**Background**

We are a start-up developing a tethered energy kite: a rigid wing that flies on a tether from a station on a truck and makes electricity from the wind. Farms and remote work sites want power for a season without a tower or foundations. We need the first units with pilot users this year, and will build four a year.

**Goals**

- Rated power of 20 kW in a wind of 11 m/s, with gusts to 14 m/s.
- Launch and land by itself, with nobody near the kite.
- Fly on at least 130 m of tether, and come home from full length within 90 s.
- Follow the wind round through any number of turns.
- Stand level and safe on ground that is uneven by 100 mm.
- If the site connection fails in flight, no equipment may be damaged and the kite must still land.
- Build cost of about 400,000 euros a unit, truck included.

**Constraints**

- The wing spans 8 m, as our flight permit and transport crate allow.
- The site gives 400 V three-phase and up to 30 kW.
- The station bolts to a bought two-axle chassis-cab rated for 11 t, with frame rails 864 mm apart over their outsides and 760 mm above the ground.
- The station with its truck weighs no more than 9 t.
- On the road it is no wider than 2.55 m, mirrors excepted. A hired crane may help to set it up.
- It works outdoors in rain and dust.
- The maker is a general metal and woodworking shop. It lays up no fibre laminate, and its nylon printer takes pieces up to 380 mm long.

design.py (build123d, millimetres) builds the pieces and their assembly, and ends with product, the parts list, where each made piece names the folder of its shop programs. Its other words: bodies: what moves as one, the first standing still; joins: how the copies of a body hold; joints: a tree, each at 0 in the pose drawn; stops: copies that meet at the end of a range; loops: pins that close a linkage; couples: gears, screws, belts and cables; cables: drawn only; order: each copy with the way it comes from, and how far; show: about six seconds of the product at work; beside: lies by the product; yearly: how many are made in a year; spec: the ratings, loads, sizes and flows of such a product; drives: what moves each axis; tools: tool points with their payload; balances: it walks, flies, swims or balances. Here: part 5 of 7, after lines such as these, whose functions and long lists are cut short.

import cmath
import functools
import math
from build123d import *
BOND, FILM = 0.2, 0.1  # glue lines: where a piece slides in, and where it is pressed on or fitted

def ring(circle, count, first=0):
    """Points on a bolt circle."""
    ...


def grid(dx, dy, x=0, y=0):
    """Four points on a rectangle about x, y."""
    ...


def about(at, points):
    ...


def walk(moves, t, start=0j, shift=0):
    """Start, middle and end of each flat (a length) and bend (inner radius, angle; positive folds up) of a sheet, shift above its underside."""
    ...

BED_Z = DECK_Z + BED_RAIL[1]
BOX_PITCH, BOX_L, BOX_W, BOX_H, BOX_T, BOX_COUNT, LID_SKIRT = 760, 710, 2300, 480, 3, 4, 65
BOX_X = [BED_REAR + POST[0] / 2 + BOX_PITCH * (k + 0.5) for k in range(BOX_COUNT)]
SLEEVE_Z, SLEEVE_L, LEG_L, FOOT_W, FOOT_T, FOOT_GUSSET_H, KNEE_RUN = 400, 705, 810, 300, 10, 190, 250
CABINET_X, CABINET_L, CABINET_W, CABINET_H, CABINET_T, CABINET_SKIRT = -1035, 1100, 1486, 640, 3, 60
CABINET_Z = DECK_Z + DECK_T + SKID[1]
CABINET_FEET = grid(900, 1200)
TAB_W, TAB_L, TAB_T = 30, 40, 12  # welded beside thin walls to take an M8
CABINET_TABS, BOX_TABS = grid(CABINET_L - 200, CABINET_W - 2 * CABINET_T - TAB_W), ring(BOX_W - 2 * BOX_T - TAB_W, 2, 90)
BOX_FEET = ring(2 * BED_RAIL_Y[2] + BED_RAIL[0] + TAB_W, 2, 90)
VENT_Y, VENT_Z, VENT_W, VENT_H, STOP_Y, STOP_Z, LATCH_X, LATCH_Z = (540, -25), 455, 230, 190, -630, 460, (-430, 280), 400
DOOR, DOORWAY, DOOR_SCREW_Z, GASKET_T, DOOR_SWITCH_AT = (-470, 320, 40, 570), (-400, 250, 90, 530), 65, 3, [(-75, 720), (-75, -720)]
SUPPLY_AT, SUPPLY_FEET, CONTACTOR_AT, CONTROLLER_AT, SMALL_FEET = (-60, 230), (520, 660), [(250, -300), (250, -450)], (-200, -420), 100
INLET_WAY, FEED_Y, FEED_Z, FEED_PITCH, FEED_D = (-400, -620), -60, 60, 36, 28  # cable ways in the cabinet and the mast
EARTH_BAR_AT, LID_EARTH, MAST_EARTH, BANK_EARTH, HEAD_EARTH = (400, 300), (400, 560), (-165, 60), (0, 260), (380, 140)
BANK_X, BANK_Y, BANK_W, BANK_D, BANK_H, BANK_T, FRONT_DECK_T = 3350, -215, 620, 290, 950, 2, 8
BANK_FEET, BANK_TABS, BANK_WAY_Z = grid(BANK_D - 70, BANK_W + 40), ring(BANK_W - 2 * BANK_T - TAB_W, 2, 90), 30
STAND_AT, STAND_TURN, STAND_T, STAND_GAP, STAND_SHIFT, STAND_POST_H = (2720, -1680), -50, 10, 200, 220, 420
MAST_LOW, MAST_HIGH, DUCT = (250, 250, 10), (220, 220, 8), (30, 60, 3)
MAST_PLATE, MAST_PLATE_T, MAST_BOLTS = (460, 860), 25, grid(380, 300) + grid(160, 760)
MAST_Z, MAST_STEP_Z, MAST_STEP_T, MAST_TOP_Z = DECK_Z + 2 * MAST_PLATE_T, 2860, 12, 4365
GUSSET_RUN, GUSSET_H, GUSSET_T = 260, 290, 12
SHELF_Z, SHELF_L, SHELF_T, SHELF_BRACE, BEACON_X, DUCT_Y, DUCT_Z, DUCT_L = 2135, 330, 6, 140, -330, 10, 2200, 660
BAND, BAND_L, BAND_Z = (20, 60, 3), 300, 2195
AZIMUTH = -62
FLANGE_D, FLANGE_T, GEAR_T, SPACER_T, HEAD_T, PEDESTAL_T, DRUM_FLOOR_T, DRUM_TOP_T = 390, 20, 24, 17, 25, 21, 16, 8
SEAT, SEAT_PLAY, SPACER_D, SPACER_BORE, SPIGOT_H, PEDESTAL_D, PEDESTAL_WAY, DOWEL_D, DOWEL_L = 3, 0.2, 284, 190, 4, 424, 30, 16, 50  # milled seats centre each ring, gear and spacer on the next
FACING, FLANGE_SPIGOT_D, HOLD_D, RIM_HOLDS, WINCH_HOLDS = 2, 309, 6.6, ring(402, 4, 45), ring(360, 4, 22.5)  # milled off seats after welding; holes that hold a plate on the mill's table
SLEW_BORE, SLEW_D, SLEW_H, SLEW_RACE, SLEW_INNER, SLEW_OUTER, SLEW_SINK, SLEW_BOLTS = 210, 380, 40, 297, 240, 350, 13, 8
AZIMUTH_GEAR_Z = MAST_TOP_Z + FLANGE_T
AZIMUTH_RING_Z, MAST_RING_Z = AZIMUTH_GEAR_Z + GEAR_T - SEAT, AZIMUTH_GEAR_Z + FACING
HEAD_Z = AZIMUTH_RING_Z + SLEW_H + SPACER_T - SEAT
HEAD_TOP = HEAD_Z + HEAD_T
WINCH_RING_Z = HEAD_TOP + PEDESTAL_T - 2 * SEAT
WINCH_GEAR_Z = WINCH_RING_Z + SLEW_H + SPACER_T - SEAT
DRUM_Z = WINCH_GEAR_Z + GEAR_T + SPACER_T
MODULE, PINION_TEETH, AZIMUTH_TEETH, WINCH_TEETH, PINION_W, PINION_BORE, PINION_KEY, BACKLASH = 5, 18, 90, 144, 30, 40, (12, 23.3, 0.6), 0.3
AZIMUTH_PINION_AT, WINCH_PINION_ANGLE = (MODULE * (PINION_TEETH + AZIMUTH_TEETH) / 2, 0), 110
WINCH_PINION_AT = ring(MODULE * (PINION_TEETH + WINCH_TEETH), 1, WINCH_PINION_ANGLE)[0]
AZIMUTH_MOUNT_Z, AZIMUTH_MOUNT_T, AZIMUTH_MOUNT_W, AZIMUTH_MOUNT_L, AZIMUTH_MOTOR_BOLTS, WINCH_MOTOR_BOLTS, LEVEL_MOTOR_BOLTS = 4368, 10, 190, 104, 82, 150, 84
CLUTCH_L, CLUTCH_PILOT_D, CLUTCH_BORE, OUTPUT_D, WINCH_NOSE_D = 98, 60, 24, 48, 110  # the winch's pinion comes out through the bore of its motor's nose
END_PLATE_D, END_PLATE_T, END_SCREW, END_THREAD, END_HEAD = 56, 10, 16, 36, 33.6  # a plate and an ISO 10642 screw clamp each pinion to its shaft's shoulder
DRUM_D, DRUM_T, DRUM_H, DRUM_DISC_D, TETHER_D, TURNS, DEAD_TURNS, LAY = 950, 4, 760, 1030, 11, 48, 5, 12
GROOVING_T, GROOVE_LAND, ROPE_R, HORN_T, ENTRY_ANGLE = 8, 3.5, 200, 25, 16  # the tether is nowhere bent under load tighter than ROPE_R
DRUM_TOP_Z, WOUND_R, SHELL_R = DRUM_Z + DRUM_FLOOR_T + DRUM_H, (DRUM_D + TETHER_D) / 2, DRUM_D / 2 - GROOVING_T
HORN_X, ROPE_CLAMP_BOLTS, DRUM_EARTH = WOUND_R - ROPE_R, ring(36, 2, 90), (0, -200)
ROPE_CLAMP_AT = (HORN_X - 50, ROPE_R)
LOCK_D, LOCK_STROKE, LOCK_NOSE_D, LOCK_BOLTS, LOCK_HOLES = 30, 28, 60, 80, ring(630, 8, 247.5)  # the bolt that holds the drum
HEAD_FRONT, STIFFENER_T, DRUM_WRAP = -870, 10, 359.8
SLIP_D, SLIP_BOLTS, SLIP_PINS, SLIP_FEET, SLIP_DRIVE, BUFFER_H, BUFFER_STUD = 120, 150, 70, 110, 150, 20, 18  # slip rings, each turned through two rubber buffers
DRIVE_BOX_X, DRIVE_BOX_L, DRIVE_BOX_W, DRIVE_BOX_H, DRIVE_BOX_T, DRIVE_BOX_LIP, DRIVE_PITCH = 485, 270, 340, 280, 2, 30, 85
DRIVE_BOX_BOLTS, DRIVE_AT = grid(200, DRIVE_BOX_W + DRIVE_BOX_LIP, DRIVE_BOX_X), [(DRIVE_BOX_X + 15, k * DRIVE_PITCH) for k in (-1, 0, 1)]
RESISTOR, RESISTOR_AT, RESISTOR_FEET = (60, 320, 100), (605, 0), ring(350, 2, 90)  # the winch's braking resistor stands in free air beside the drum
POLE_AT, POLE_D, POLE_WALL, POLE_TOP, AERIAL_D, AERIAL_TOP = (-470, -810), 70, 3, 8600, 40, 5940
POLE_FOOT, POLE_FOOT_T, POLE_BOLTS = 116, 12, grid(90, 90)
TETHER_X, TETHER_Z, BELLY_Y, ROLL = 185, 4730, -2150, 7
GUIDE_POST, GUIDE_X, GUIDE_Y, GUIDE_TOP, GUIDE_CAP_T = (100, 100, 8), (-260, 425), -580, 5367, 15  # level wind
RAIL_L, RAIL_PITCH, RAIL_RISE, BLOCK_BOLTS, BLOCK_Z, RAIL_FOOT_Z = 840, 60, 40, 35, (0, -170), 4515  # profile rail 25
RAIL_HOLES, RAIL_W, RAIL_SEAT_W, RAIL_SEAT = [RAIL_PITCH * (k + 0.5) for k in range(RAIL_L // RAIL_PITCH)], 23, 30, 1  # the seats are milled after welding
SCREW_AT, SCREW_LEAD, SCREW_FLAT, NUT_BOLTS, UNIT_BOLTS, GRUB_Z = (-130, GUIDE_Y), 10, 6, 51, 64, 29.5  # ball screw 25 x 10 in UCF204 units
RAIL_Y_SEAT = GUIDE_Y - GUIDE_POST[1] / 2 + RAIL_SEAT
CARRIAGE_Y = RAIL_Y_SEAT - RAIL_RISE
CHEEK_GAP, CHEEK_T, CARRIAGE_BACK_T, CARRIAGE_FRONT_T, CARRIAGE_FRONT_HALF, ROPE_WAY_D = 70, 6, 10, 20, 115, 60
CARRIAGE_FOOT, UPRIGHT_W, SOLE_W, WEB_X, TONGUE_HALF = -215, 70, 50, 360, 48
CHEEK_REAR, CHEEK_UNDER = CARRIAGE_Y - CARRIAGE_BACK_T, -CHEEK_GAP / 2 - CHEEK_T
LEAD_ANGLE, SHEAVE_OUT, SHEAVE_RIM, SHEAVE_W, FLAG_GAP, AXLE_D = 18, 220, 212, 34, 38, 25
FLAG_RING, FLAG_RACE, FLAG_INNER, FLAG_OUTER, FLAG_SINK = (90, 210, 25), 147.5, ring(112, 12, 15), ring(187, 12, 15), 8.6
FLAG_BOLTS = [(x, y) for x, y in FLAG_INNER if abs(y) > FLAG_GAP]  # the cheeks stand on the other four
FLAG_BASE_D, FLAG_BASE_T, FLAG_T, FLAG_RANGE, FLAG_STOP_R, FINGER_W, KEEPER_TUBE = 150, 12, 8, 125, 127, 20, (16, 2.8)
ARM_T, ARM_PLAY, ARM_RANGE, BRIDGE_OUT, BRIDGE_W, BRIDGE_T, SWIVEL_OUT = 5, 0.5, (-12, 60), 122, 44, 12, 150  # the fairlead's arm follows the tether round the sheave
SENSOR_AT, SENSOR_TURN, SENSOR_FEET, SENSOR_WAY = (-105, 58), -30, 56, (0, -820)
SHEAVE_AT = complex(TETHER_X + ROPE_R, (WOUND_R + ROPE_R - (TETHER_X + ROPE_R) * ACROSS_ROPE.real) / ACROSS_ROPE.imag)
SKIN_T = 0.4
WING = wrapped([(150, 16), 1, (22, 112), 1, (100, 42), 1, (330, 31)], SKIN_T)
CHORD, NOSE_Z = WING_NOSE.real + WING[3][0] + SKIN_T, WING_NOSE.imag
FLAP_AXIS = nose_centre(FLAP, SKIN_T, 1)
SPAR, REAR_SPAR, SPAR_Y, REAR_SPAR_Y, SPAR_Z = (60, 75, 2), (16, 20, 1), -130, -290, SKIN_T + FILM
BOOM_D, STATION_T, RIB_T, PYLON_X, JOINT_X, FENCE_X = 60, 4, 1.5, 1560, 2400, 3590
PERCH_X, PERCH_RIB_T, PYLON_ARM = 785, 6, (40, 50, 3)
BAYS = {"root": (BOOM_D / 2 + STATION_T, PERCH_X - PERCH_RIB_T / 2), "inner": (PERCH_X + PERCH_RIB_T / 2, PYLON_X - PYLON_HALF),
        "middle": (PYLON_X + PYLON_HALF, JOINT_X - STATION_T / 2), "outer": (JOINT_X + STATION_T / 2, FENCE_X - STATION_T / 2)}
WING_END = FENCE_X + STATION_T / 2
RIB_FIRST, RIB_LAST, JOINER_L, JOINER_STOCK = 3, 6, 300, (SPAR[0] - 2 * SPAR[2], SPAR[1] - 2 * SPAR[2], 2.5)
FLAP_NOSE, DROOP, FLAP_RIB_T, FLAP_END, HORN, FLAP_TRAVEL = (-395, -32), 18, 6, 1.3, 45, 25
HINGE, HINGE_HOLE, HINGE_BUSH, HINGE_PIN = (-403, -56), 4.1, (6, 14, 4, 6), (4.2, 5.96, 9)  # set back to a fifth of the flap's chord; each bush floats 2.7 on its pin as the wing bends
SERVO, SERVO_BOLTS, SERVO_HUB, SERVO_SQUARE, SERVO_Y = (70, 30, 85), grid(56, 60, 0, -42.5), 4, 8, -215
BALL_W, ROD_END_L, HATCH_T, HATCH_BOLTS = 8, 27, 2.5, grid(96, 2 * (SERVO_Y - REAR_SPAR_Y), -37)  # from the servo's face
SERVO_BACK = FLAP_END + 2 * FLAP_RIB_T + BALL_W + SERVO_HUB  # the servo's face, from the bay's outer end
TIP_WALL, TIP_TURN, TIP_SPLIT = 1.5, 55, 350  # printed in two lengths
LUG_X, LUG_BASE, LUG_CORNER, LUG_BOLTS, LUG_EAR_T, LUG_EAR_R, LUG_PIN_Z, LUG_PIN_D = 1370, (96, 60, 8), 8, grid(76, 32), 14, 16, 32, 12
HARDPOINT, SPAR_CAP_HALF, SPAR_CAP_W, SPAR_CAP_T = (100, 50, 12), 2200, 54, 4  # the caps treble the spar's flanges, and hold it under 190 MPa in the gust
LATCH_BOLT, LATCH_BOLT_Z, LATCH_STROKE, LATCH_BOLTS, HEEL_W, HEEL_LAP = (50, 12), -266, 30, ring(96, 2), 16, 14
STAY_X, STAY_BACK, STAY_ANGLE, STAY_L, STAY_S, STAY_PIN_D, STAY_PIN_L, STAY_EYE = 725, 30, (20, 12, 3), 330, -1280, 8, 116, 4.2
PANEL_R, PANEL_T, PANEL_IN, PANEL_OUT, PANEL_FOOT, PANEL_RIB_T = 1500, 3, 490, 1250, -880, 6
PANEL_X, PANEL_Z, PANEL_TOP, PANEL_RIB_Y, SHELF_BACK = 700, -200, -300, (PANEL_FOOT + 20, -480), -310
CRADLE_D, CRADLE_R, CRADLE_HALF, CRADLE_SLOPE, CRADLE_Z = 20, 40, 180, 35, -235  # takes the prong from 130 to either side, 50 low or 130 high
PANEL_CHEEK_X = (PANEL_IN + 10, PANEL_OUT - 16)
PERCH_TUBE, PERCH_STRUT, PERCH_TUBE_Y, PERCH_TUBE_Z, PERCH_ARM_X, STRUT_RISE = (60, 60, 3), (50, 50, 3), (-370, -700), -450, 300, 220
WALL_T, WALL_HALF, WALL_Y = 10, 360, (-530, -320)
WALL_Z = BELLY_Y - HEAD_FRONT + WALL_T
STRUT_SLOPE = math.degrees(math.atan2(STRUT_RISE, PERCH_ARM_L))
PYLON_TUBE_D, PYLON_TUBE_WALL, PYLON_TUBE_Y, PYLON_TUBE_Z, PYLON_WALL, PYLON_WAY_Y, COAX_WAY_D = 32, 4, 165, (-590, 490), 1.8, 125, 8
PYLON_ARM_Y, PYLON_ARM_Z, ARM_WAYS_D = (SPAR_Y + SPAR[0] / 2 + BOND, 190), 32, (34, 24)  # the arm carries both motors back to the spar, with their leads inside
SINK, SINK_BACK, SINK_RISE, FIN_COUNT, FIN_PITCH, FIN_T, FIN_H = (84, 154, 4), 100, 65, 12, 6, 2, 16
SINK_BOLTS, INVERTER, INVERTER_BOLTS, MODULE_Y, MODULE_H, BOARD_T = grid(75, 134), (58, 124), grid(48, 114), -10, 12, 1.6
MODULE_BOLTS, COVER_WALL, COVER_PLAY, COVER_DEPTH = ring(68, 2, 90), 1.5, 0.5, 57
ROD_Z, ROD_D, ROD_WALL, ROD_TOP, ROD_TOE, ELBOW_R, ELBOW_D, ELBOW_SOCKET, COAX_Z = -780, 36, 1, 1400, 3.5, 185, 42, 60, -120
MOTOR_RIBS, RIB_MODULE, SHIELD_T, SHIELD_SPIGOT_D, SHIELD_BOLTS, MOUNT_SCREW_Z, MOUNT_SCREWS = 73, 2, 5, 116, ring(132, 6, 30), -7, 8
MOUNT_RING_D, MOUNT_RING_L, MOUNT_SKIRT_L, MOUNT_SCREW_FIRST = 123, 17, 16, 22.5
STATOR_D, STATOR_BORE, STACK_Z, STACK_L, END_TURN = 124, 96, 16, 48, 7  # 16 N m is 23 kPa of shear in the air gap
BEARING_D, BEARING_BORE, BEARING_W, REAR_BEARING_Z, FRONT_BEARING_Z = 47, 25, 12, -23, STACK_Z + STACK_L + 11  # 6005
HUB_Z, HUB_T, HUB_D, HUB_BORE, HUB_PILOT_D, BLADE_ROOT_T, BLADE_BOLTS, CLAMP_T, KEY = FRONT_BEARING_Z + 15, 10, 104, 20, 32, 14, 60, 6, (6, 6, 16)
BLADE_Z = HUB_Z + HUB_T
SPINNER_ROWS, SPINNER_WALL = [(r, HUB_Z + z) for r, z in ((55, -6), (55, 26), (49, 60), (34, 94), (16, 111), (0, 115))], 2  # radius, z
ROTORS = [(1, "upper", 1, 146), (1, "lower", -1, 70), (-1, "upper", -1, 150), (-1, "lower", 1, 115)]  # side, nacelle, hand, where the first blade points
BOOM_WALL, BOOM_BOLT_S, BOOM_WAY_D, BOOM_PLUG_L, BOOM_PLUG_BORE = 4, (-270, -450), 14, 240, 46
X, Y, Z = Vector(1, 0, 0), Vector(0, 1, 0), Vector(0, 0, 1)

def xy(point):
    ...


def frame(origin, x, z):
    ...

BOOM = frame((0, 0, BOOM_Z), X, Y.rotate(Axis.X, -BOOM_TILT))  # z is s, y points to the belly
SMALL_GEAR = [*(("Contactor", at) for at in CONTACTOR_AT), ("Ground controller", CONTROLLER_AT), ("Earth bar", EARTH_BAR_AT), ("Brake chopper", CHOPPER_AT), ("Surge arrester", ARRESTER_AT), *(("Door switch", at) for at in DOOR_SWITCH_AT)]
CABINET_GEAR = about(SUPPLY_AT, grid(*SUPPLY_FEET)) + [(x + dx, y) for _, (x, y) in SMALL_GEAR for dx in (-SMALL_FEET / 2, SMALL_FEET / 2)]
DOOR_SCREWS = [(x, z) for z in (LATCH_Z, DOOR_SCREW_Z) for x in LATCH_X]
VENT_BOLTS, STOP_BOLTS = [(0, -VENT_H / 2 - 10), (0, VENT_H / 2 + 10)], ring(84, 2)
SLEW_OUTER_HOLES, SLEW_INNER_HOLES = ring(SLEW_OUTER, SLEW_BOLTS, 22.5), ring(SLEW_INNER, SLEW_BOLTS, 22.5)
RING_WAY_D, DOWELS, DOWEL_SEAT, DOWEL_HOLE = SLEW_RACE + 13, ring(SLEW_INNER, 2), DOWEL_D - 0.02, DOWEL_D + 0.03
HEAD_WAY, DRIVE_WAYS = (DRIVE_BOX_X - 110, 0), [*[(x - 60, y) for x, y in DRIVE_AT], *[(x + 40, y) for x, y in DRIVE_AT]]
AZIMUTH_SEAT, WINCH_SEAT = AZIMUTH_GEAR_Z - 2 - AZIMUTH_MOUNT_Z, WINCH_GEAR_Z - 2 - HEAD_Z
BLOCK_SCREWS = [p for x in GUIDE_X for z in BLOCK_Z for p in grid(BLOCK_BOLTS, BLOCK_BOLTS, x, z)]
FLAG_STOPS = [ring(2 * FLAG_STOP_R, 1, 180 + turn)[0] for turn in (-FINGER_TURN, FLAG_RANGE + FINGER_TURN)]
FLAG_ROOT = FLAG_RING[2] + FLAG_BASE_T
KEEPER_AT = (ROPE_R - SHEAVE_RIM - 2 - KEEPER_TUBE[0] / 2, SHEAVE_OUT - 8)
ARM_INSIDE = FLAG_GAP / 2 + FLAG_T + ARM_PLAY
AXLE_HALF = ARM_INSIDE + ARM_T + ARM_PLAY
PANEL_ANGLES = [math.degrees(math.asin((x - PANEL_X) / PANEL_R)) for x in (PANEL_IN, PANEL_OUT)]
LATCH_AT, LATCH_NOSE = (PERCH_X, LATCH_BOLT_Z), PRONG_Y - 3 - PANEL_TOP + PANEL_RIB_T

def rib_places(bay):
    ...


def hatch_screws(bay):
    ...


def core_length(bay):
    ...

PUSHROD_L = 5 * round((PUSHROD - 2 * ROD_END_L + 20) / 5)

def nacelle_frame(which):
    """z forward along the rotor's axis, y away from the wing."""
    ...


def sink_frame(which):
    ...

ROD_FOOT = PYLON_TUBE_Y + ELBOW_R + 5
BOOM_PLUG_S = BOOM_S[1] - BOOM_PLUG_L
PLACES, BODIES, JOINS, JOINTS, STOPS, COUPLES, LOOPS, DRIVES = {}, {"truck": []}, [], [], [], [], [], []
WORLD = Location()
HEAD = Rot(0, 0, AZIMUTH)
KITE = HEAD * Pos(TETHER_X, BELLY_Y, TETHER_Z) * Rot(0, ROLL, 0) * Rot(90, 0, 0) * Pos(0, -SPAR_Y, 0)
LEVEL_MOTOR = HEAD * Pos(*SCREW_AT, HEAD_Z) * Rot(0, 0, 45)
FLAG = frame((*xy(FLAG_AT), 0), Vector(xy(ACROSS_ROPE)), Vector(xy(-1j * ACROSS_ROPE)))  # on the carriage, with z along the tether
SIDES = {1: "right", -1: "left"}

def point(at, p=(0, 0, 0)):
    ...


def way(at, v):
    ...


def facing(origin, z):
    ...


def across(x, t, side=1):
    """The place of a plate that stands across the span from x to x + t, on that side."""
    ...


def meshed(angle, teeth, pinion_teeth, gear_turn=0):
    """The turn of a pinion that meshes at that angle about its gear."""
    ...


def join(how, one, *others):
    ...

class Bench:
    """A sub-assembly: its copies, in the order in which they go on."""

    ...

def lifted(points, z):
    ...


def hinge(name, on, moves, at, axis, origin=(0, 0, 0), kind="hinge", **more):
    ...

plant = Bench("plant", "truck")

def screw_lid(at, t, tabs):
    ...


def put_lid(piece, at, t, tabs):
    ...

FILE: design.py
def load_deck():
    case = Bench("cabinet", "truck", Pos(CABINET_X, 0, CABINET_Z))
    shell = case.put("Cabinet body", frame((0, 0, 0), Y, Z))
    for side in SIDES:
        wall = case.put("Cabinet side", frame((0, side * CABINET_W / 2 + CABINET_T * (side < 0), 0), X, -Y), side * Y, weld=shell)
        for at in (p for p in CABINET_TABS if p[1] * side > 0):
            case.put("Tab", Pos(*at, CABINET_H - TAB_T), weld=wall)
        for x, z in DOOR_SCREWS:
            case.put("Tab", frame((x, side * (CABINET_W / 2 - CABINET_T), z), X, -side * Y), path=[-side * Y * 60, Z * CABINET_H], weld=wall)
    for y in VENT_Y:
        case.put("Filter vent", at := frame((-CABINET_L / 2, y, VENT_Z), -Y, -X), -X, 120)
        case.bolts("Cap screw M4x16", lifted(VENT_BOLTS, 6), 6 + CABINET_T, at)
    case.put("Stop button", at := frame((-CABINET_L / 2, STOP_Y, STOP_Z), -Y, -X), -X, 80)
    case.bolts("Cap screw M4x16", lifted(STOP_BOLTS, 6), 6 + CABINET_T, at, 60)
    case.put("Supply gland", facing((*INLET_WAY, 0), -Z), -Z, 30)
    case.put("Gland nut", Pos(*INLET_WAY, CABINET_T), Z, CABINET_H)
    case.grommet("Feed grommet", (CABINET_L / 2, FEED_Y, FEED_Z), X)
    for piece, at in (("Bus supply", SUPPLY_AT), *SMALL_GEAR):
        case.put(piece, Pos(*at, CABINET_T), Z, CABINET_H)
    case.bolts("Cap screw M6x16", lifted(CABINET_GEAR, CABINET_T + 4), 4 + CABINET_T)
    plant.take(case, Z, 800)
    plant.screws("Cap screw M8x16", lifted(CABINET_FEET, CABINET_T), Z, case.at)
    lid = Bench("cabinet lid", "truck", case.at * Pos(0, 0, CABINET_H))
    lid.put("Cabinet lid", frame((0, 0, CABINET_T), Y, -Z))
    lid.put("Earth lug", frame((*LID_EARTH, 0), -Y, -Z), -Z, 80)
    lid.bolts("Cap screw M6x12", [(*LID_EARTH, CABINET_T)], CABINET_T + 1)
    plant.take(lid, Z, 100)
    screw_lid(lid.at, CABINET_T, CABINET_TABS)
    for side in SIDES:
        for piece, off, t in (("Door gasket", 0, GASKET_T), ("Cabinet door", GASKET_T, CABINET_T)):
            plant.put(piece, case.at * frame((0, side * (CABINET_W / 2 + off) + t * (side > 0), 0), X, -Y), side * Y, 100)
        heads = [(x, side * (CABINET_W / 2 + GASKET_T + CABINET_T), z) for x, z in DOOR_SCREWS]
        plant.step([plant.lay("Latch", case.at * frame(p, X, side * Y)) for p in heads[:2]], side * Y, 30)
        plant.screws("Button screw M8x20", heads[2:], side * Y, case.at)
    for k, x in enumerate(BOX_X):
        box = Bench(f"box {k + 1}", "truck", Pos(x, 0, BED_Z))
        shell = box.put("Box body", frame((0, 0, 0), Y, Z))
        for side, at in zip(SIDES, BOX_TABS):
            wall = box.put("Box end", frame((0, side * BOX_W / 2 + BOX_T * (side < 0), 0), X, -Y), side * Y, weld=shell)
            box.put("Box tab", Pos(*at, BOX_H - TAB_T), weld=wall)
        plant.take(box, Z, 700)
        plant.screws("Cap screw M8x16", lifted(BOX_FEET, BOX_T), Z, box.at)
        put_lid("Box lid", box.at * Pos(0, 0, BOX_H), BOX_T, BOX_TABS)
    bank = Bench("load bank", "truck", Pos(BANK_X + BANK_D / 2, BANK_Y, BED_Z + FRONT_DECK_T))
    floor, upright = bank.put("Bank floor"), frame((-BANK_D / 2, 0, FRONT_DECK_T + BANK_H / 2), Z, X)
    shell = bank.put("Bank case", upright, weld=floor)
    bank.put("Bank front", upright * Pos(0, 0, BANK_D - BANK_T), X, weld=[shell, floor])
    for at in BANK_TABS:
        bank.put("Tab", Pos(*at, FRONT_DECK_T + BANK_H - TAB_T), weld=shell)
    bank.grommet("Bank grommet", (-BANK_D / 2, 0, FRONT_DECK_T + BANK_WAY_Z), -X)
    bank.earth(Pos(*BANK_EARTH, FRONT_DECK_T))
    bank.put("Dump resistor", Pos(0, 0, FRONT_DECK_T), Z, BANK_H)
    bank.screws("Cap screw M6x10", [(0, y, FRONT_DECK_T + 4) for y in (-200, 200)])
    plant.take(bank, Z, 1100)
    plant.screws("Cap screw M8x16", lifted(BANK_FEET, FRONT_DECK_T), Z, bank.at)
    put_lid("Bank roof", bank.at * Pos(0, 0, FRONT_DECK_T + BANK_H), BANK_T, BANK_TABS)
    stand = Bench("stand", "truck", Pos(*STAND_AT) * Rot(0, 0, STAND_TURN))
    foot = stand.put("Foot")
    post = stand.put("Stand post", Pos(0, STAND_GAP / 2 - FOOT_W / 4, FOOT_T), weld=foot)
    plates = [stand.put("Stand plate", frame((shift, y, 0), X, -Y), side, weld=post) for shift, y, side in ((0, -FOOT_W / 4, -Y), (STAND_SHIFT, STAND_GAP - FOOT_W / 4 + STAND_T, Y))]
    plant.take(stand, -Y, 1500)
    return [foot, post, *plates]


def raise_mast():
    mast = Bench("mast", "truck")
    base = mast.put("Mast base", Pos(0, 0, MAST_Z - MAST_PLATE_T))
    lower = mast.put("Lower mast", Pos(0, 0, MAST_Z), weld=base)
    for side in SIDES:
        mast.put("Mast gusset", frame((-side * GUSSET_T / 2, side * MAST_LOW[1] / 2, MAST_Z), side * Y, side * X), side * Y, weld=[base, lower])
    step = mast.put("Mast step", Pos(0, 0, MAST_STEP_Z), weld=lower)
    upper = mast.put("Upper mast", Pos(0, 0, MAST_STEP_Z + MAST_STEP_T), weld=step)
    mast.put("Mast flange", Pos(0, 0, MAST_TOP_Z), weld=upper)
    shelf = mast.put("Beacon shelf", Pos(0, 0, SHELF_Z), -X, weld=lower)
    mast.put("Shelf brace", frame((-MAST_LOW[0] / 2, -SHELF_T / 2, SHELF_Z), -X, Y), -X, weld=[lower, shelf])
    mast.put("Mast duct", Pos(-(MAST_LOW[0] + DUCT[0]) / 2, DUCT_Y, DUCT_Z), -X, weld=lower)
    for side in SIDES:
        mast.put("Mast band", frame((-BAND_L / 2, side * (MAST_LOW[1] + BAND[0]) / 2, BAND_Z), Y, X), side * Y, weld=lower)
        mast.grommet("Mast grommet", (-MAST_LOW[0] / 2, FEED_Y + side * FEED_PITCH / 2, CABINET_Z + FEED_Z), -X)
    mast.earth(frame((*MAST_EARTH, MAST_Z), -X, Z))
    mast.put("Beacon", Pos(BEACON_X, 0, SHELF_Z + SHELF_T))
    mast.screws("Cap screw M6x16", lifted(about((BEACON_X, 0), ring(70, 2)), SHELF_Z), -Z)
    plant.take(mast, Z, 1200)
    plant.screws("Hex bolt M20x45", lifted(MAST_BOLTS, MAST_Z))


def slewing_ring(at, outer, inner):
    plant.step([plant.lay("Slewing ring outer", at[0], outer), plant.lay("Slewing ring inner", at[1], inner)], Z, 300)
    plant.screws("Cap screw M12x65", lifted(SLEW_OUTER_HOLES, SLEW_H - SLEW_SINK), Z, at[0], outer)


def weld_head():
    head, perch = Bench("head frame", "head", HEAD), HEAD.inverse() * KITE
    plate = head.put("Head plate", Pos(0, 0, HEAD_Z))
    posts = [head.put("Guide post", Pos(x, GUIDE_Y, HEAD_TOP), weld=plate) for x in GUIDE_X]
    head.put("Guide cap", Pos(0, 0, GUIDE_TOP), weld=posts)
    for x in GUIDE_X:
        head.put("Head stiffener", frame((x - STIFFENER_T / 2, 0, HEAD_Z), Y, X), -Z, weld=plate)
    head.put("Azimuth mount", Pos(*AZIMUTH_PINION_AT, AZIMUTH_MOUNT_Z), -Z, weld=plate)
    wall = head.put("Perch wall", perch * Pos(0, 0, WALL_Z - WALL_T), -Y, weld=plate)
    arms = [head.put("Perch arm", perch * Pos(side * PERCH_ARM_X, PERCH_TUBE_Y[0], WALL_Z), -Y, weld=wall) for side in SIDES]
    slope = Z.rotate(Axis.X, STRUT_SLOPE)
    struts = [head.put("Perch strut", perch * frame((side * PERCH_ARM_X, PERCH_TUBE_Y[1] + STRUT_RISE, WALL_Z), X.cross(slope), slope), -Y, weld=wall) for side in SIDES]
    tubes = [head.put("Perch tube", perch * frame((-PANEL_OUT, y, PERCH_TUBE_Z), Y, X), -Y, weld=ends) for y, ends in zip(PERCH_TUBE_Y, (arms, struts))]
    for side in SIDES:
        span = Vector(way(perch, side * X))
        cheeks = [head.put(piece, perch * across(x, PANEL_RIB_T, side), span, 900, weld=tubes) for piece, x in zip(("Inner cheek", "Outer cheek"), PANEL_CHEEK_X)]
        levels = [("Panel rib", y) for y in PANEL_RIB_Y] + [("Perch shelf", PANEL_TOP - PANEL_RIB_T)]
        ribs = [head.put(piece, perch * frame((0, y + PANEL_RIB_T * (side > 0), 0), side * X, -side * Y), -Y, weld=cheeks) for piece, y in levels]
        out = Z.rotate(Axis.Y, side * PANEL_ANGLES[0])
        edge = Vector(side * PANEL_X, PANEL_FOOT if side > 0 else PANEL_TOP, PANEL_Z - PANEL_R) + out * PANEL_R
        head.put("Perch panel", perch * frame(edge, side * Y, -out), -Y, weld=ribs + cheeks)
        head.put("Perch cradle", perch * Pos(side * PERCH_X, PANEL_TOP, CRADLE_Z), weld=ribs[-1])
    head.earth(frame((*HEAD_EARTH, HEAD_Z), -Y, -Z))
    return head


def pinion_drive(name, at, turn, seat, screw, bolts, clutch=False):
    body, motor_at, turned = f"{name.lower()} pinion", HEAD * at * Pos(0, 0, -CLUTCH_L * clutch), Rot(0, 0, turn)
    if clutch:
        plant.step([plant.lay("Slip clutch", HEAD * at, "head"), plant.lay("Slip clutch shaft", HEAD * at * turned, body)], -Z, 160)
    case, shaft = plant.step([plant.lay(f"{name} gearmotor", motor_at, "head"), plant.lay(f"{name} gearmotor shaft", motor_at * turned, body)], -Z, 160)
    plant.screws(screw, lifted(grid(bolts, bolts), -12), -Z, motor_at, "head", 580)
    pinion = plant.put("Pinion", hub := HEAD * at * turned * Pos(0, 0, seat), Z, 150, body)
    plant.put("End plate", hub * Pos(0, 0, PINION_W), Z, 120, body)
    plant.screws("Countersunk screw M16x40", [(0, 0, PINION_W + END_PLATE_T)], Z, hub, body, 150)
    hinge(body, "head", body, HEAD * at, Z)
    return [case, shaft], pinion


def buffers(at, points, body):
    plant.step([plant.lay("Rubber buffer", at * Pos(*p), body) for p in points], Z, 40)


def build_head():
    level = lambda z: HEAD * Pos(0, 0, z)
    plant.step([plant.lay("Mast slip ring", Pos(0, 0, MAST_RING_Z)), plant.lay("Mast slip ring rotor", level(MAST_RING_Z), "head")], Z, 260)
    plant.screws("Cap screw M6x20", lifted(ring(SLIP_BOLTS, 4, 45), MAST_RING_Z + 6))
    buffers(level(HEAD_Z - BUFFER_H), ring(SLIP_PINS, 2, 90), "head")
    ring_gear = plant.put("Azimuth gear", Pos(0, 0, AZIMUTH_GEAR_Z))
    slewing_ring((Pos(0, 0, AZIMUTH_RING_Z), level(AZIMUTH_RING_Z)), "truck", "head")
    plant.put("Slew spacer", level(AZIMUTH_RING_Z + SLEW_H), body="head")
    plant.take(weld_head(), path=[Z * (SEAT + 1), Vector(way(HEAD, X)) * 20, Z * 900])
    plant.screws("Cap screw M12x60", lifted(SLEW_INNER_HOLES, HEAD_TOP), Z, HEAD, "head")
    plant.screws("Cap screw M6x30", lifted(ring(SLIP_PINS, 2, 90), HEAD_TOP), Z, HEAD, "head")
    hinge("azimuth", "truck", "head", level(HEAD_Z), Z)
    motor, pinion = pinion_drive("Azimuth", Pos(*AZIMUTH_PINION_AT, AZIMUTH_MOUNT_Z), meshed(0, AZIMUTH_TEETH, PINION_TEETH, -AZIMUTH), AZIMUTH_SEAT, "Cap screw M8x120", AZIMUTH_MOTOR_BOLTS, True)
    COUPLES.append({"follows": "azimuth pinion", "drive": "azimuth", "ratio": AZIMUTH_TEETH / PINION_TEETH, "between": [pinion, ring_gear]})
    # In flight the drive turns the head, by the tether's angle sensor, until the pull passes through the mast's axis.
    # If it lags or its brake closes, the clutch slips at 1600 N m and the head swings after the kite
    DRIVES.append({"joint": "azimuth", "by": motor, "rated": 800, "peak": 1600, "speed": 20, "brake": True})
    motor, pinion = pinion_drive("Winch", Pos(*WINCH_PINION_AT, HEAD_Z), meshed(WINCH_PINION_ANGLE, WINCH_TEETH, PINION_TEETH), WINCH_SEAT, "Cap screw M12x35", WINCH_MOTOR_BOLTS)
    for at in DRIVE_AT:
        plant.put("Servo drive", HEAD * frame((*at, HEAD_Z), X, -Z), -Z, 250, "head")
    plant.screws("Cap screw M6x16", [(*p, HEAD_Z - 4) for at in DRIVE_AT for p in about(at, ring(200, 2))], -Z, HEAD, "head", DRIVE_BOX_H, X * 900)
    box = Bench("drive box", "head", HEAD * Pos(DRIVE_BOX_X, 0, HEAD_Z - DRIVE_BOX_H))
    shell = box.put("Drive box")
    for side in SIDES:
        box.put("Drive box end", across(DRIVE_BOX_L / 2 - DRIVE_BOX_T, DRIVE_BOX_T, side), side * X, weld=shell)
    for x, y in DRIVE_WAYS:
        box.grommet("Drive box grommet", (x - DRIVE_BOX_X, y, 0), -Z)
    plant.take(box, -Z, 320)
    plant.screws("Cap screw M6x16", lifted(DRIVE_BOX_BOLTS, HEAD_Z - DRIVE_BOX_T), -Z, HEAD, "head", then=X * 900)
    plant.put("Braking resistor", at := HEAD * Pos(*RESISTOR_AT, HEAD_TOP), Z, 150, "head")
    plant.screws("Cap screw M6x16", lifted(RESISTOR_FEET, 4), Z, at, "head", 150)

    core, _ = plant.unit([("Drum slip ring core", "head"), ("Drum slip ring", "drum")], level(HEAD_TOP))
    plant.screws("Cap screw M6x20", lifted(ring(SLIP_FEET, 2, 90), HEAD_TOP + 6), Z, HEAD, "head", 200)
    buffers(level(DRUM_Z - BUFFER_H), ring(SLIP_DRIVE, 2), "drum")
    plant.put("Pedestal", level(HEAD_TOP - SEAT), body="head")
    slewing_ring((level(WINCH_RING_Z),) * 2, "head", "drum")
    plant.put("Slew spacer", level(WINCH_RING_Z + SLEW_H), body="drum")
    wheel = plant.put("Winch gear", level(WINCH_GEAR_Z + GEAR_T) * Rot(180, 0, 0), body="drum")
    for p in DOWELS:
        plant.put("Drum dowel", level(DRUM_Z + DRUM_FLOOR_T - 2 - DOWEL_L) * Pos(*p), Z, 60, "drum", press=wheel)
    plant.put("Slew spacer", level(WINCH_GEAR_Z + GEAR_T), body="drum")
    drum, top = Bench("drum", "drum", level(DRUM_Z)), DRUM_TOP_Z - DRUM_Z
    floor = drum.put("Drum floor")
    shell = drum.put("Drum shell", frame((-SHELL_R, 0, DRUM_FLOOR_T), Z, X), weld=floor)
    drum.earth(frame((*DRUM_EARTH, DRUM_FLOOR_T), Y, Z))
    lid = Bench("drum top", "drum", drum.at)
    disc = lid.put("Drum top", Pos(0, 0, top))
    lid.put("Rope horn", Pos(HORN_X, 0, top - HORN_T), -Z, weld=disc)
    drum.take(lid)
    join("weld", disc, shell)
    drum.put("Rope clamp", at := Pos(*ROPE_CLAMP_AT, top), path=[-Z * 5, -Vector(ROPE_CLAMP_AT), Z * 100])
    drum.screws("Cap screw M8x20", lifted(ROPE_CLAMP_BOLTS, DRUM_TOP_T), Z, at)
    sleeves = [drum.put("Drum grooving", Pos(0, 0, DRUM_FLOOR_T) * Rot(0, 0, 90 - 90 * side), side * Y, DRUM_D, glue=shell) for side in SIDES]
    plant.take(drum, Z, 1100)
    plant.screws("Cap screw M12x90", lifted(SLEW_INNER_HOLES, DRUM_Z + DRUM_FLOOR_T), Z, HEAD, "drum")
    plant.screws("Cap screw M6x22", lifted(ring(SLIP_DRIVE, 2), DRUM_Z + DRUM_FLOOR_T), Z, HEAD, "drum")
    plant.steps.append({"put": [coil := plant.lay("Tether coil", level(TETHER_Z), "drum")], "in_place": "wound"})
    join("linked", coil, *sleeves)
    post = plant.put("Aerial post", level(HEAD_TOP + 30), Z, 1000, "head", clamp=core)
    plant.put("Satellite aerial", level(AERIAL_TOP), Z, 100, "head", clamp=post)
    pole = Bench("wind pole", "head", HEAD * Pos(*POLE_AT, HEAD_TOP))
    foot = pole.put("Pole foot")
    pole.put("Wind sensor", Pos(0, 0, POLE_TOP - HEAD_TOP), Z, 100, clamp=pole.put("Wind pole", Pos(0, 0, POLE_FOOT_T), weld=foot))
    plant.take(pole, Z, 1000)
    plant.screws("Cap screw M10x30", lifted(POLE_BOLTS, POLE_FOOT_T), Z, pole.at, "head", then=-X * 900)
    hinge("winch", "head", "drum", level(DRUM_Z), -Z, range=[0, 360 * TURNS])
    COUPLES.append({"follows": "winch pinion", "drive": "winch", "ratio": WINCH_TEETH / PINION_TEETH, "between": [pinion, wheel]})
    DRIVES.append({"joint": "winch", "by": motor, "rated": 1400, "peak": 3500, "speed": 280, "brake": True})
    # The winch reels at 2.9 kN, 7.3 kN at its peak, and its spring brake holds the 13 kN gust at any length of tether.
    # The bolt, drawn back here for launch, takes that load off the teeth for the hours of flight
    lock = plant.unit([("Drum lock", "head"), ("Drum lock bolt", "drum lock")], at := HEAD * Pos(*LOCK_HOLES[0], HEAD_Z), -Z, 150)
    plant.screws("Cap screw M10x30", lifted(grid(LOCK_BOLTS, LOCK_BOLTS), -12), -Z, at, "head", 200)
    hinge("drum lock", "head", "drum lock", at, Z, kind="slide", range=[0, LOCK_STROKE], holds_by=lock)
    # The perch locks, drawn back here too, hold the parked kite by its prongs, without power and with a slack tether
    for side, hand in SIDES.items():
        name, at = f"{hand} perch lock", KITE * frame((side * PERCH_X, PANEL_TOP - PANEL_RIB_T, LATCH_BOLT_Z), X, Y)
        lock = plant.step([plant.lay("Perch lock", at, "head"), plant.lay("Perch lock bolt", at, name)], path=[Vector(way(KITE, move)) for move in (-Y * (LATCH_NOSE + 2), -Z * 80, Y * 700)])
        plant.bolts("Cap screw M8x30", lifted(LATCH_BOLTS, PANEL_RIB_T), PANEL_RIB_T + 10, at, body="head")
        hinge(name, "head", name, at, Z, kind="slide", range=[0, LATCH_STROKE], holds_by=lock)


def build_level_wind():
    front, at_screw = Vector(way(HEAD, -Y)), lambda z: HEAD * Pos(*SCREW_AT, z)

    def bearing_unit(z, side):
        plant.unit([("Flange unit", "head"), ("Flange unit insert", "level screw")], at_screw(z), side, 150)
        plant.screws("Cap screw M10x25", lifted(grid(UNIT_BOLTS, UNIT_BOLTS), 12), Z, at_screw(z), "head", 130, -Y * 500)

    bearing_unit(HEAD_TOP, front)
    for x in GUIDE_X:
        seat = HEAD * Pos(x, RAIL_Y_SEAT, 0)
        _, *blocks = plant.step([plant.lay("Guide rail", seat * Pos(0, 0, RAIL_FOOT_Z), "head"), *[plant.lay("Guide block", seat * Pos(0, 0, TETHER_Z + z), "carriage") for z in BLOCK_Z]], front, 100)
        heads = [(0, -13, RAIL_FOOT_Z + z) for z in RAIL_HOLES]
        plant.screws("Cap screw M6x20", heads[5:], -Y, seat, "head")
        plant.screws("Cap screw M6x20", heads[:5], -Y, seat, "head")
        plant.steps[-1]["aside"] = dict.fromkeys(blocks, [0, 0, 400])
    car = Bench("carriage", "carriage", HEAD * Pos(0, 0, TETHER_Z))
    back = car.put("Carriage back", frame((0, CARRIAGE_Y, 0), X, -Y))
    lower = car.put("Carriage cheek", Pos(0, 0, CHEEK_UNDER), -Y, weld=back)
    sole = car.put("Carriage sole", Pos(0, 0, CARRIAGE_FOOT), -Y, weld=back)
    web = car.put("Carriage web", across(WEB_X, CHEEK_T), -Y, weld=[back, lower, sole])
    ribs = [car.put("Carriage rib", across(SCREW_AT[0] + side * (TONGUE_HALF - 2 * CHEEK_T) - CHEEK_T / 2, CHEEK_T), weld=lower) for side in SIDES]
    upper = car.put("Carriage cheek", Pos(0, 0, CHEEK_GAP / 2), weld=[back, *ribs])
    car.put("Carriage front", FLAG * Pos(0, 0, -CARRIAGE_FRONT_T), -Y, weld=[lower, upper, sole, web])
    plant.take(car, path=[front * 3, Z * 150, front * 450])
    plant.screws("Cap screw M6x16", [(x, CHEEK_REAR, z) for x, z in BLOCK_SCREWS], -Y, car.at, "carriage", 120)
    nut_at = at_screw(TETHER_Z + CHEEK_GAP / 2 + CHEEK_T) * Rot(180, 0, 0)
    screw, nut = plant.step([plant.lay("Ball screw", at_screw(HEAD_TOP), "level screw"), plant.lay("Ball nut", nut_at, "carriage")], Z, 1100)
    plant.screws("Cap screw M6x20", lifted(ring(NUT_BOLTS, 4, 45), -12), -Z, nut_at, "carriage")
    bearing_unit(GUIDE_TOP + GUIDE_CAP_T, Z)
    for z in (HEAD_TOP, GUIDE_TOP + GUIDE_CAP_T):
        plant.screws("Set screw M6x6", [(16, 0, GRUB_Z)], X, at_screw(z), "level screw", 60, Vector(900, 250, 0))
    motor = plant.step([plant.lay("Level wind gearmotor", LEVEL_MOTOR, "head"), plant.lay("Level wind gearmotor hub", at_screw(HEAD_Z), "level screw")], -Z, 150)
    plant.screws("Cap screw M6x25", lifted(grid(LEVEL_MOTOR_BOLTS, LEVEL_MOTOR_BOLTS), -12), -Z, LEVEL_MOTOR, "head", 420)
    # The level wind follows the drum through its drive, one lay a turn
    hinge("level wind", "head", "carriage", at_screw(TETHER_Z), Z, kind="slide", range=[0, TURNS * LAY], after={"winch": 720})
    hinge("level screw", "head", "level screw", at_screw(HEAD_TOP), Z)
    COUPLES.append({"follows": "level screw", "drive": "level wind", "ratio": -360 / SCREW_LEAD, "between": [screw, nut], "unit": True})
    DRIVES.append({"joint": "level wind", "by": motor, "rated": 2800, "peak": 8400, "speed": 40, "brake": True})

def hang_flag():
    """The flag and the fairlead's arm are the tether's gimbal."""
    car = HEAD * Pos(0, 0, TETHER_Z)
    at, axle = car * FLAG, car * frame((*xy(SHEAVE_AT), 0), X, -Z)
    along = Vector(way(at, Z))
    plant.unit([("Flag ring outer", "carriage"), ("Flag ring inner", "flag")], at, along, 100)
    plant.screws("Cap screw M8x35", lifted(FLAG_OUTER, FLAG_RING[2] - FLAG_SINK), Z, at, "carriage")
    flag = Bench("flag", "flag", at)
    base = flag.put("Flag base", Pos(0, 0, FLAG_RING[2]))
    for side in SIDES:
        flag.put("Flag cheek", frame((0, side * FLAG_GAP / 2 + FLAG_T * (side > 0), 0), X, -Y), weld=base)
    plant.take(flag, along, 200)
    plant.screws("Cap screw M8x30", lifted(FLAG_BOLTS, FLAG_ROOT), Z, at, "flag")
    for p, angle in zip(FLAG_STOPS, (0, FLAG_RANGE)):
        STOPS.append({"joint": "flag", "at": angle, "between": [base, plant.put("Keeper", at * Pos(*p, FACING), along, 60, "carriage")]})
    plant.screws("Cap screw M10x55", lifted(FLAG_STOPS, FLAG_GAP + FACING), Z, at, "carriage")
    plant.unit([("Sheave", "sheave"), ("Sheave sleeve", "flag")], axle, along, 450)
    keeper = at * frame((KEEPER_AT[0], -FLAG_GAP / 2, KEEPER_AT[1]), X, Y)
    plant.put("Keeper", keeper, Vector(way(at, -X)), 60, "flag")
    plant.bolts("Cap screw M10x70", [(0, 0, FLAG_GAP + FLAG_T)], FLAG_GAP + 2 * FLAG_T, keeper, body="flag")
    arm, mouth = Bench("fairlead", "fairlead", axle), frame((-ROPE_R, BRIDGE_OUT, 0), X, Y)
    bridge = arm.put("Fairlead bridge", mouth)
    for z in (ARM_INSIDE, -ARM_INSIDE - ARM_T):
        arm.put("Fairlead arm", Pos(0, 0, z), -Y, weld=bridge)
    arm.put("Fairlead", mouth * Pos(0, 0, BRIDGE_T), Y, 50, glue=bridge)
    arm.put("Angle sensor", seat := Pos(*SENSOR_AT, -ARM_INSIDE - ARM_T) * Rot(0, 0, SENSOR_TURN) * Rot(180, 0, 0), -Z, 50)
    arm.screws("Cap screw M4x8", lifted(ring(SENSOR_FEET, 2), 4), Z, seat)
    plant.take(arm, Vector(way(axle, Y)), 300)
    plant.put("Load pin", axle * Rot(180, 0, 0), Z, 120, "flag")
    plant.screws("Lock nut M20", [(0, 0, AXLE_HALF)], Z, axle, "flag", 35)
    hinge("flag", "carriage", "flag", at, Z, (0, 0, FLAG_RING[2] / 2), range=[0, FLAG_RANGE], after={"winch": 720}, holds_by="load")
    hinge("sheave", "flag", "sheave", axle, Z)
    hinge("tether angle", "flag", "fairlead", axle, -Z, range=list(ARM_RANGE), after={"winch": 720}, holds_by="load")


kite = Bench("kite", "kite", KITE)
OFF_THE_WING = WING_END + 100


def sized(bay):
    """The root bay is as long as the inner one, and shares its core and flap."""
    return "Inner" if bay == "root" else bay.capitalize()


def build_wing():
    """Spars and keel, then each half wing bay by bay from the middle out, and the boom."""
    spar_at, skins, keels, perch_ribs = Pos(0, SPAR_Y, SPAR_Z + SPAR[1] / 2), {}, [], {}
    centre = kite.put("Centre spar", spar_at)
    floor, roof = SPAR_Z + SPAR[2] + FILM, SPAR_Z + SPAR[1] - SPAR[2] - FILM
    caps = [kite.put(piece, Pos(0, SPAR_Y, z), X, 2 * JOINT_X, glue=centre) for piece, z in (("Spar cap", floor), ("Top spar cap", roof - SPAR_CAP_T))]
    for side in SIDES:
        kite.put("Hardpoint", Pos(side * LUG_X, SPAR_Y, floor + SPAR_CAP_T + FILM), side * X, JOINT_X, glue=caps[0])
        keels.append(kite.put("Keel", across(BOOM_D / 2, STATION_T, side), side * X, JOINT_X + 50, glue=centre))
    kite.put("Keel filler", side=-Y, glue=keels)
    for (side, hand), keel in zip(SIDES.items(), keels):
        out, main = side * X, centre
        rear = kite.put("Rear spar", frame((0, REAR_SPAR_Y, SPAR_Z + REAR_SPAR[1] / 2), out, Z), out, OFF_THE_WING, glue=keel)
        for bay, (x0, x1) in BAYS.items():
            if bay == "outer":
                joiner = kite.put("Spar joiner", spar_at * Pos(side * JOINT_X, 0, 0), out, JOINER_L, glue=centre)
                main = kite.put(f"Outer spar {hand}", spar_at, out, JOINER_L, glue=joiner)
                kite.put("Fence", across(x0 - STATION_T, STATION_T, side), out, OFF_THE_WING - x0, glue=[centre, main, rear])
            ribs = [kite.put("Wing rib", across(x, RIB_T, side), Z, 150, glue=[main, rear]) for x in rib_places(bay)]
            start = rib_places(bay)[0] + RIB_T + FILM
            core = kite.put(f"{sized(bay)} core", Pos(start if side > 0 else -start - core_length(bay), 0, 0), Z, 150, glue=[main, rear, *ribs])
            skins[side, bay] = kite.put(f"{bay.capitalize()} skin {hand}", WORLD, out, OFF_THE_WING - x0, glue=[*ribs, core, main, rear])
            if bay == "root":
                perch_ribs[side] = kite.put("Perch rib", across(x1, PERCH_RIB_T, side), out, OFF_THE_WING - x1, glue=[centre, rear])
            if bay == "inner":
                root = Bench(f"pylon frame {hand}", "kite", KITE * Pos(side * PYLON_X, 0, 0))
                arm = root.put("Pylon arm", Pos(0, 0, PYLON_ARM_Z))
                root.put("Pylon tube", Pos(0, PYLON_TUBE_Y, PYLON_TUBE_Z[0]), Z, 700, weld=arm)
                plates = [root.put("Pylon root", across(PYLON_ARM[0] / 2, STATION_T, face), face * X, 50, glue=arm) for face in SIDES]
                root.put("Pylon filler", WORLD, Z, 150, glue=plates)
                kite.take(root, out, OFF_THE_WING - x1)
                for plate in plates:
                    join("glue", plate, centre, rear)
        fence = kite.put("Fence", across(WING_END - STATION_T, STATION_T, side), out, 100, glue=[main, rear])
        tip_at = Pos(side * WING_END, 0, 0) * Rot(0, 0, -side * TIP_TURN)
        tip = kite.put(f"Tip root {hand}", tip_at, out, 100, glue=fence)
        kite.put(f"Tip end {hand}", tip_at, Vector(way(tip_at, out)), 100, glue=tip)
        fall = Y.rotate(Axis.X, sum(b[1] for b in WING if isinstance(b, tuple)) - 180)
        edge = Vector(side * STAY_X, *xy(walk(WING, SKIN_T, -CHORD)[-1][2]))
        kite.put("Stay anchor", frame(edge + fall * STAY_BACK + X.cross(fall) * FILM, X, X.cross(fall)), Z, 50, glue=[skins[side, "root"], skins[side, "inner"]])
    boom = Bench("boom", "kite", KITE * BOOM)
    tube = boom.put("Boom")
    boom.put("Boom plug", Pos(0, 0, BOOM_PLUG_S), Z, 250, glue=tube)
    kite.take(boom, Z, 200)
    kite.screws("Hex bolt M8x80", [(BOOM_D / 2 + STATION_T, 0, s) for s in BOOM_BOLT_S], X, BOOM)
    kite.screws("Lock nut M8", [(-BOOM_D / 2 - STATION_T, 0, s) for s in BOOM_BOLT_S], -X, BOOM)
    return skins, keels, tube, perch_ribs


def hang_flaps(perch_ribs):
    flap_at, pin = Pos(0, *FLAP_NOSE) * Rot(DROOP, 0, 0) * Pos(0, *xy(-FLAP_AXIS)), HINGE_PIN[2]
    for side, hand in SIDES.items():
        out = side * X
        for bay, ends in BAYS.items():
            name, x0, x1 = f"{hand} {bay} flap", ends[0] + FLAP_END + FLAP_RIB_T, ends[1] - FLAP_END - FLAP_RIB_T
            flap = Bench(name, name, KITE)
            skin = flap.put(f"{sized(bay)} flap" + f" {hand}" * (bay == "outer"), flap_at * Pos(x0 if side > 0 else -x1, 0, 0))
            if bay == "outer":
                flap.put("Outer flap tube", facing((side * (x0 + FLAP_RIB_T + 1), *FLAP_NOSE), out), out, x1 - x0, glue=skin)
            for piece, x, end in (("Flap lug", x0, -1), ("Flap horn", x1, 1)):
                rib = flap.put("Flap rib", flap_at * across(x - FLAP_RIB_T * (end > 0), FLAP_RIB_T, side), end * out, 30, glue=skin)
                plate = flap.put(piece, flap_at * across(x - FLAP_RIB_T * (end < 0), FLAP_RIB_T, side), end * out, 30, glue=rib)
                bush, _ = flap.unit([("Hinge bush", name), ("Hinge ball", name)], facing((side * (x + end * (FLAP_RIB_T - HINGE_BUSH[2] / 2)), *HINGE), out), end * out, 20)
                join("press", bush, plate)
            kite.take(flap, -Z, 150)
            for x, inward in zip(ends, (out, -out)):
                kite.put("Hinge pin", facing((side * x, *HINGE), inward), inward, 15)
            hinge(name, "kite", name, KITE, X, (side * (x0 + x1) / 2, *HINGE), range=[-FLAP_TRAVEL, FLAP_TRAVEL])
        # A bolt clamps each station's pins to it: where its head lies, to which side, and its grip
        for x, end, grip in ((BAYS["root"][0], 1, STATION_T), (BAYS["inner"][0], 1, PERCH_RIB_T + pin), (BAYS["inner"][1], -1, STATION_T), (BAYS["middle"][0], 1, STATION_T),
                             (BAYS["outer"][0], 1, STATION_T + pin), (BAYS["outer"][1], -1, STATION_T)):
            kite.bolts("Cap screw M4x20" if grip == STATION_T else "Cap screw M4x30", [(0, 0, pin)], pin + grip, facing((side * x, *HINGE), end * out))
        for bay, (_, x1) in BAYS.items():
            name = f"{hand} {bay} flap"
            arm, link, face = f"{name} servo", f"{name} rod", side * (x1 - SERVO_BACK)
            at, hatch = frame((face, SERVO_Y, SERVO[1] / 2), -side * Y, out), Bench(f"{name} hatch", "kite", KITE)
            servo = hatch.unit([("Servo", "kite"), ("Servo output", arm)], at)
            hatch.put("Servo arm", at * Pos(0, 0, SERVO_HUB), out, 20, arm)
            hatch.screws("Button screw M5x12", [(0, 0, SERVO_HUB + FLAP_RIB_T)], Z, at, arm)
            hatch.put("Hatch", frame((face, SERVO_Y, -HATCH_T), out, Z), -Z, 80)
            hatch.screws("Button screw M4x12", [(x, SERVO[1] / 2 + HATCH_T, z) for x, z in SERVO_BOLTS], Y, at)
            kite.take(hatch, -Z, 80)
            kite.screws("Tapping screw 2.9x9.5", [(side * x, y, -HATCH_T) for x, y in hatch_screws(bay)], -Z)
            plane = face + side * (SERVO_HUB + FLAP_RIB_T + BALL_W / 2)
            ends = Vector(plane, SERVO_Y, SERVO[1] / 2 - HORN), Vector(plane, HINGE[0], HINGE[1] - HORN)
            run, bar = (ends[1] - ends[0]).normalized(), Bench(link, link, KITE)
            bar.put("Pushrod", facing((ends[0] + ends[1] + run * PUSHROD_L) / 2, run))
            for end, inward, body in zip(ends, (run, -run), (arm, name)):
                bar.put("Jam nut M5", frame(end + inward * ROD_END_L, X.cross(inward), inward), -inward, 20)
                bar.unit([("Rod end", link), ("Rod end ball", body)], frame(end, inward, X), -inward, 20)
            kite.take(bar, -Z, 80)
            for end, head, body in zip(ends, (out, -out), (arm, name)):
                kite.screws("Cap screw M5x14", [end + head * BALL_W / 2], head, body=body)
            hinge(arm, "kite", arm, KITE * at, side * Z)
            hinge(link, arm, link, KITE, X, ends[0])
            LOOPS.append({"between": [link, name], "at": point(KITE, ends[1]), "axis": way(KITE, X)})
            DRIVES.append({"joint": name, "by": servo, "rated": 8, "peak": 16, "speed": 150})
        kite.put("Perch heel", Pos(side * PERCH_X, 0, 0), -Z, 40, glue=perch_ribs[side])


def build_motor(name, at, housing_piece):
    motor, shaft = Bench(f"{name} motor", "kite", at), Bench(f"{name} shaft", name, at)
    housing = motor.put(housing_piece)
    stator = motor.step([motor.lay("Stator"), motor.lay("End winding", Pos(0, 0, STACK_Z + STACK_L)), motor.lay("End winding", Pos(0, 0, STACK_Z) * Rot(180, 0, 0))], -Z, 80)[0]
    join("glue", stator, housing)
    spindle_ = shaft.put("Motor shaft")
    magnets = shaft.put("Magnet rotor", WORLD, -Z, 80, glue=spindle_)
    outers = []
    for z, side in ((FRONT_BEARING_Z, Z), (REAR_BEARING_Z, -Z)):
        outer, inner = shaft.unit([("Motor bearing outer", "kite"), ("Motor bearing inner", name)], Pos(0, 0, z), side, 50)
        join("press", inner, spindle_)
        outers.append(outer)
    motor.take(shaft, -Z, 130)
    join("glue", outers[0], housing)
    motor.put("Preload spring", Pos(0, 0, REAR_BEARING_Z - 1), -Z, 20)
    join("glue", outers[1], motor.put("End shield", WORLD, -Z, 60))  # sets under the spring's preload, since the thrust reverses when the rotor generates
    motor.screws("Cap screw M4x12", SHIELD_BOLTS, -Z)
    return motor, [stator, magnets]


def build_inverter(name, at):
    unit, under = Bench(f"{name} inverter", "kite", at), Rot(180, 0, 0)
    sink = unit.put("Heat sink")
    module = unit.put("Power module", under * Pos(0, MODULE_Y, 0), -Z, 30)
    unit.screws("Cap screw M3x6", lifted(about((0, MODULE_Y), MODULE_BOLTS), 2), Z, under)
    unit.step([unit.lay("Standoff 12", facing(p, -Z)) for p in INVERTER_BOLTS], -Z, 20)
    unit.put("Inverter board", under * Pos(0, 0, MODULE_H), -Z, 30, solder=module)
    unit.screws("Cap screw M3x6", lifted(INVERTER_BOLTS, MODULE_H + BOARD_T), Z, under)
    unit.put("Inverter cover", under, -Z, 70, glue=sink)
    return unit


def rod_frame(side):
    """The rods are toed in about the pylons' tubes."""
    return Pos(side * PYLON_X, PYLON_TUBE_Y, 0) * Rot(0, 0, side * ROD_TOE) * Pos(0, -PYLON_TUBE_Y, 0)


def build_pylons(skins):
    for k, (side, hand) in enumerate(SIDES.items()):
        pylon, tube = Pos(side * PYLON_X, 0, 0), f"Pylon tube-{k + 1}"
        for _, which, turning, phase in (r for r in ROTORS if r[0] == side):
            name, out, axis = f"{hand} {which} rotor", Z if which == "upper" else -Z, pylon * nacelle_frame(which)
            fairing = kite.put(f"{which.capitalize()} pylon", pylon, out, 620, glue=[tube, skins[side, "inner"], skins[side, "middle"]])
            nacelle = kite.put(f"{which.capitalize()} nacelle", pylon, out, 320, glue=[tube, fairing])
            kite.put("Nacelle cone", axis, -Y, 50, glue=nacelle)
            kite.put("Mount ring", axis, Y, 50, glue=nacelle)
            sink = pylon * sink_frame(which)
            kite.take(build_inverter(name, KITE * sink), Vector(way(sink, Z)), 80)
            kite.screws("Tapping screw 2.9x9.5", lifted(SINK_BOLTS, SINK[2]), Z, sink)
            motor, parts = build_motor(name, KITE * axis, "Copper motor housing" if (side, which) == (-1, "lower") else "Motor housing")
            kite.take(motor, Y, 60)
            for x, y in ring(2, MOUNT_SCREWS, MOUNT_SCREW_FIRST):
                kite.screws("Button screw M4x8", [(x * MOUNT_RING_D / 2, y * MOUNT_RING_D / 2, MOUNT_SCREW_Z)], Vector(x, y), axis)
            turned = axis * Rot(0, 0, math.degrees(math.atan2(*reversed(way(axis.inverse(), X.rotate(Axis.Y, -phase))[:2]))))
            for piece in ("Motor shaft", "Magnet rotor"):
                PLACES[piece][-1] = KITE * turned
            rotor = Bench(name, name, KITE * turned)
            kite.put("Hub key", turned, Vector(way(turned, X)), 20, name)
            rotor.put("Rotor hub")
            for angle in (0, 120, 240):
                rotor.put("Right-hand blade" if turning > 0 else "Left-hand blade", Rot(0, 0, angle), Z, 60)
            rotor.put("Clamp plate", Pos(0, 0, BLADE_Z + BLADE_ROOT_T), Z, 40)
            rotor.screws("Cap screw M6x30", lifted(ring(BLADE_BOLTS, 6, 30), BLADE_Z + BLADE_ROOT_T + CLAMP_T))
            kite.take(rotor, Y, 60)
            kite.screws("Cap screw M8x25", [(0, 0, BLADE_Z + BLADE_ROOT_T + CLAMP_T)], Z, turned, name)
            kite.put("Spinner", turned, Y, 80, name)
            for x, y in ring(2, 3, 60):
                kite.screws("Button screw M4x12", [(x * SPINNER_ROWS[0][0], y * SPINNER_ROWS[0][0], HUB_Z + HUB_T / 2)], Vector(x, y), turned, name)
            hinge(name, "kite", name, KITE * axis, turning * Z, (0, 0, HUB_Z))
            DRIVES.append({"joint": name, "by": parts, "rated": 16, "peak": 22, "speed": 4600 * 6})
        toed = rod_frame(side)
        elbow = kite.put("Rod elbow", toed * frame((0, PYLON_TUBE_Y, PYLON_TUBE_Z[0]), -Z, X), -Z, 100, glue=tube)
        stem = kite.put("Probe rod", toed * facing((0, ROD_FOOT, ROD_Z), Y), Vector(way(toed, Y)), 100, glue=elbow)
        kite.put("Rod aerial", toed * facing((0, ROD_TOP, ROD_Z), Y), Vector(way(toed, Y)), 60, glue=stem)
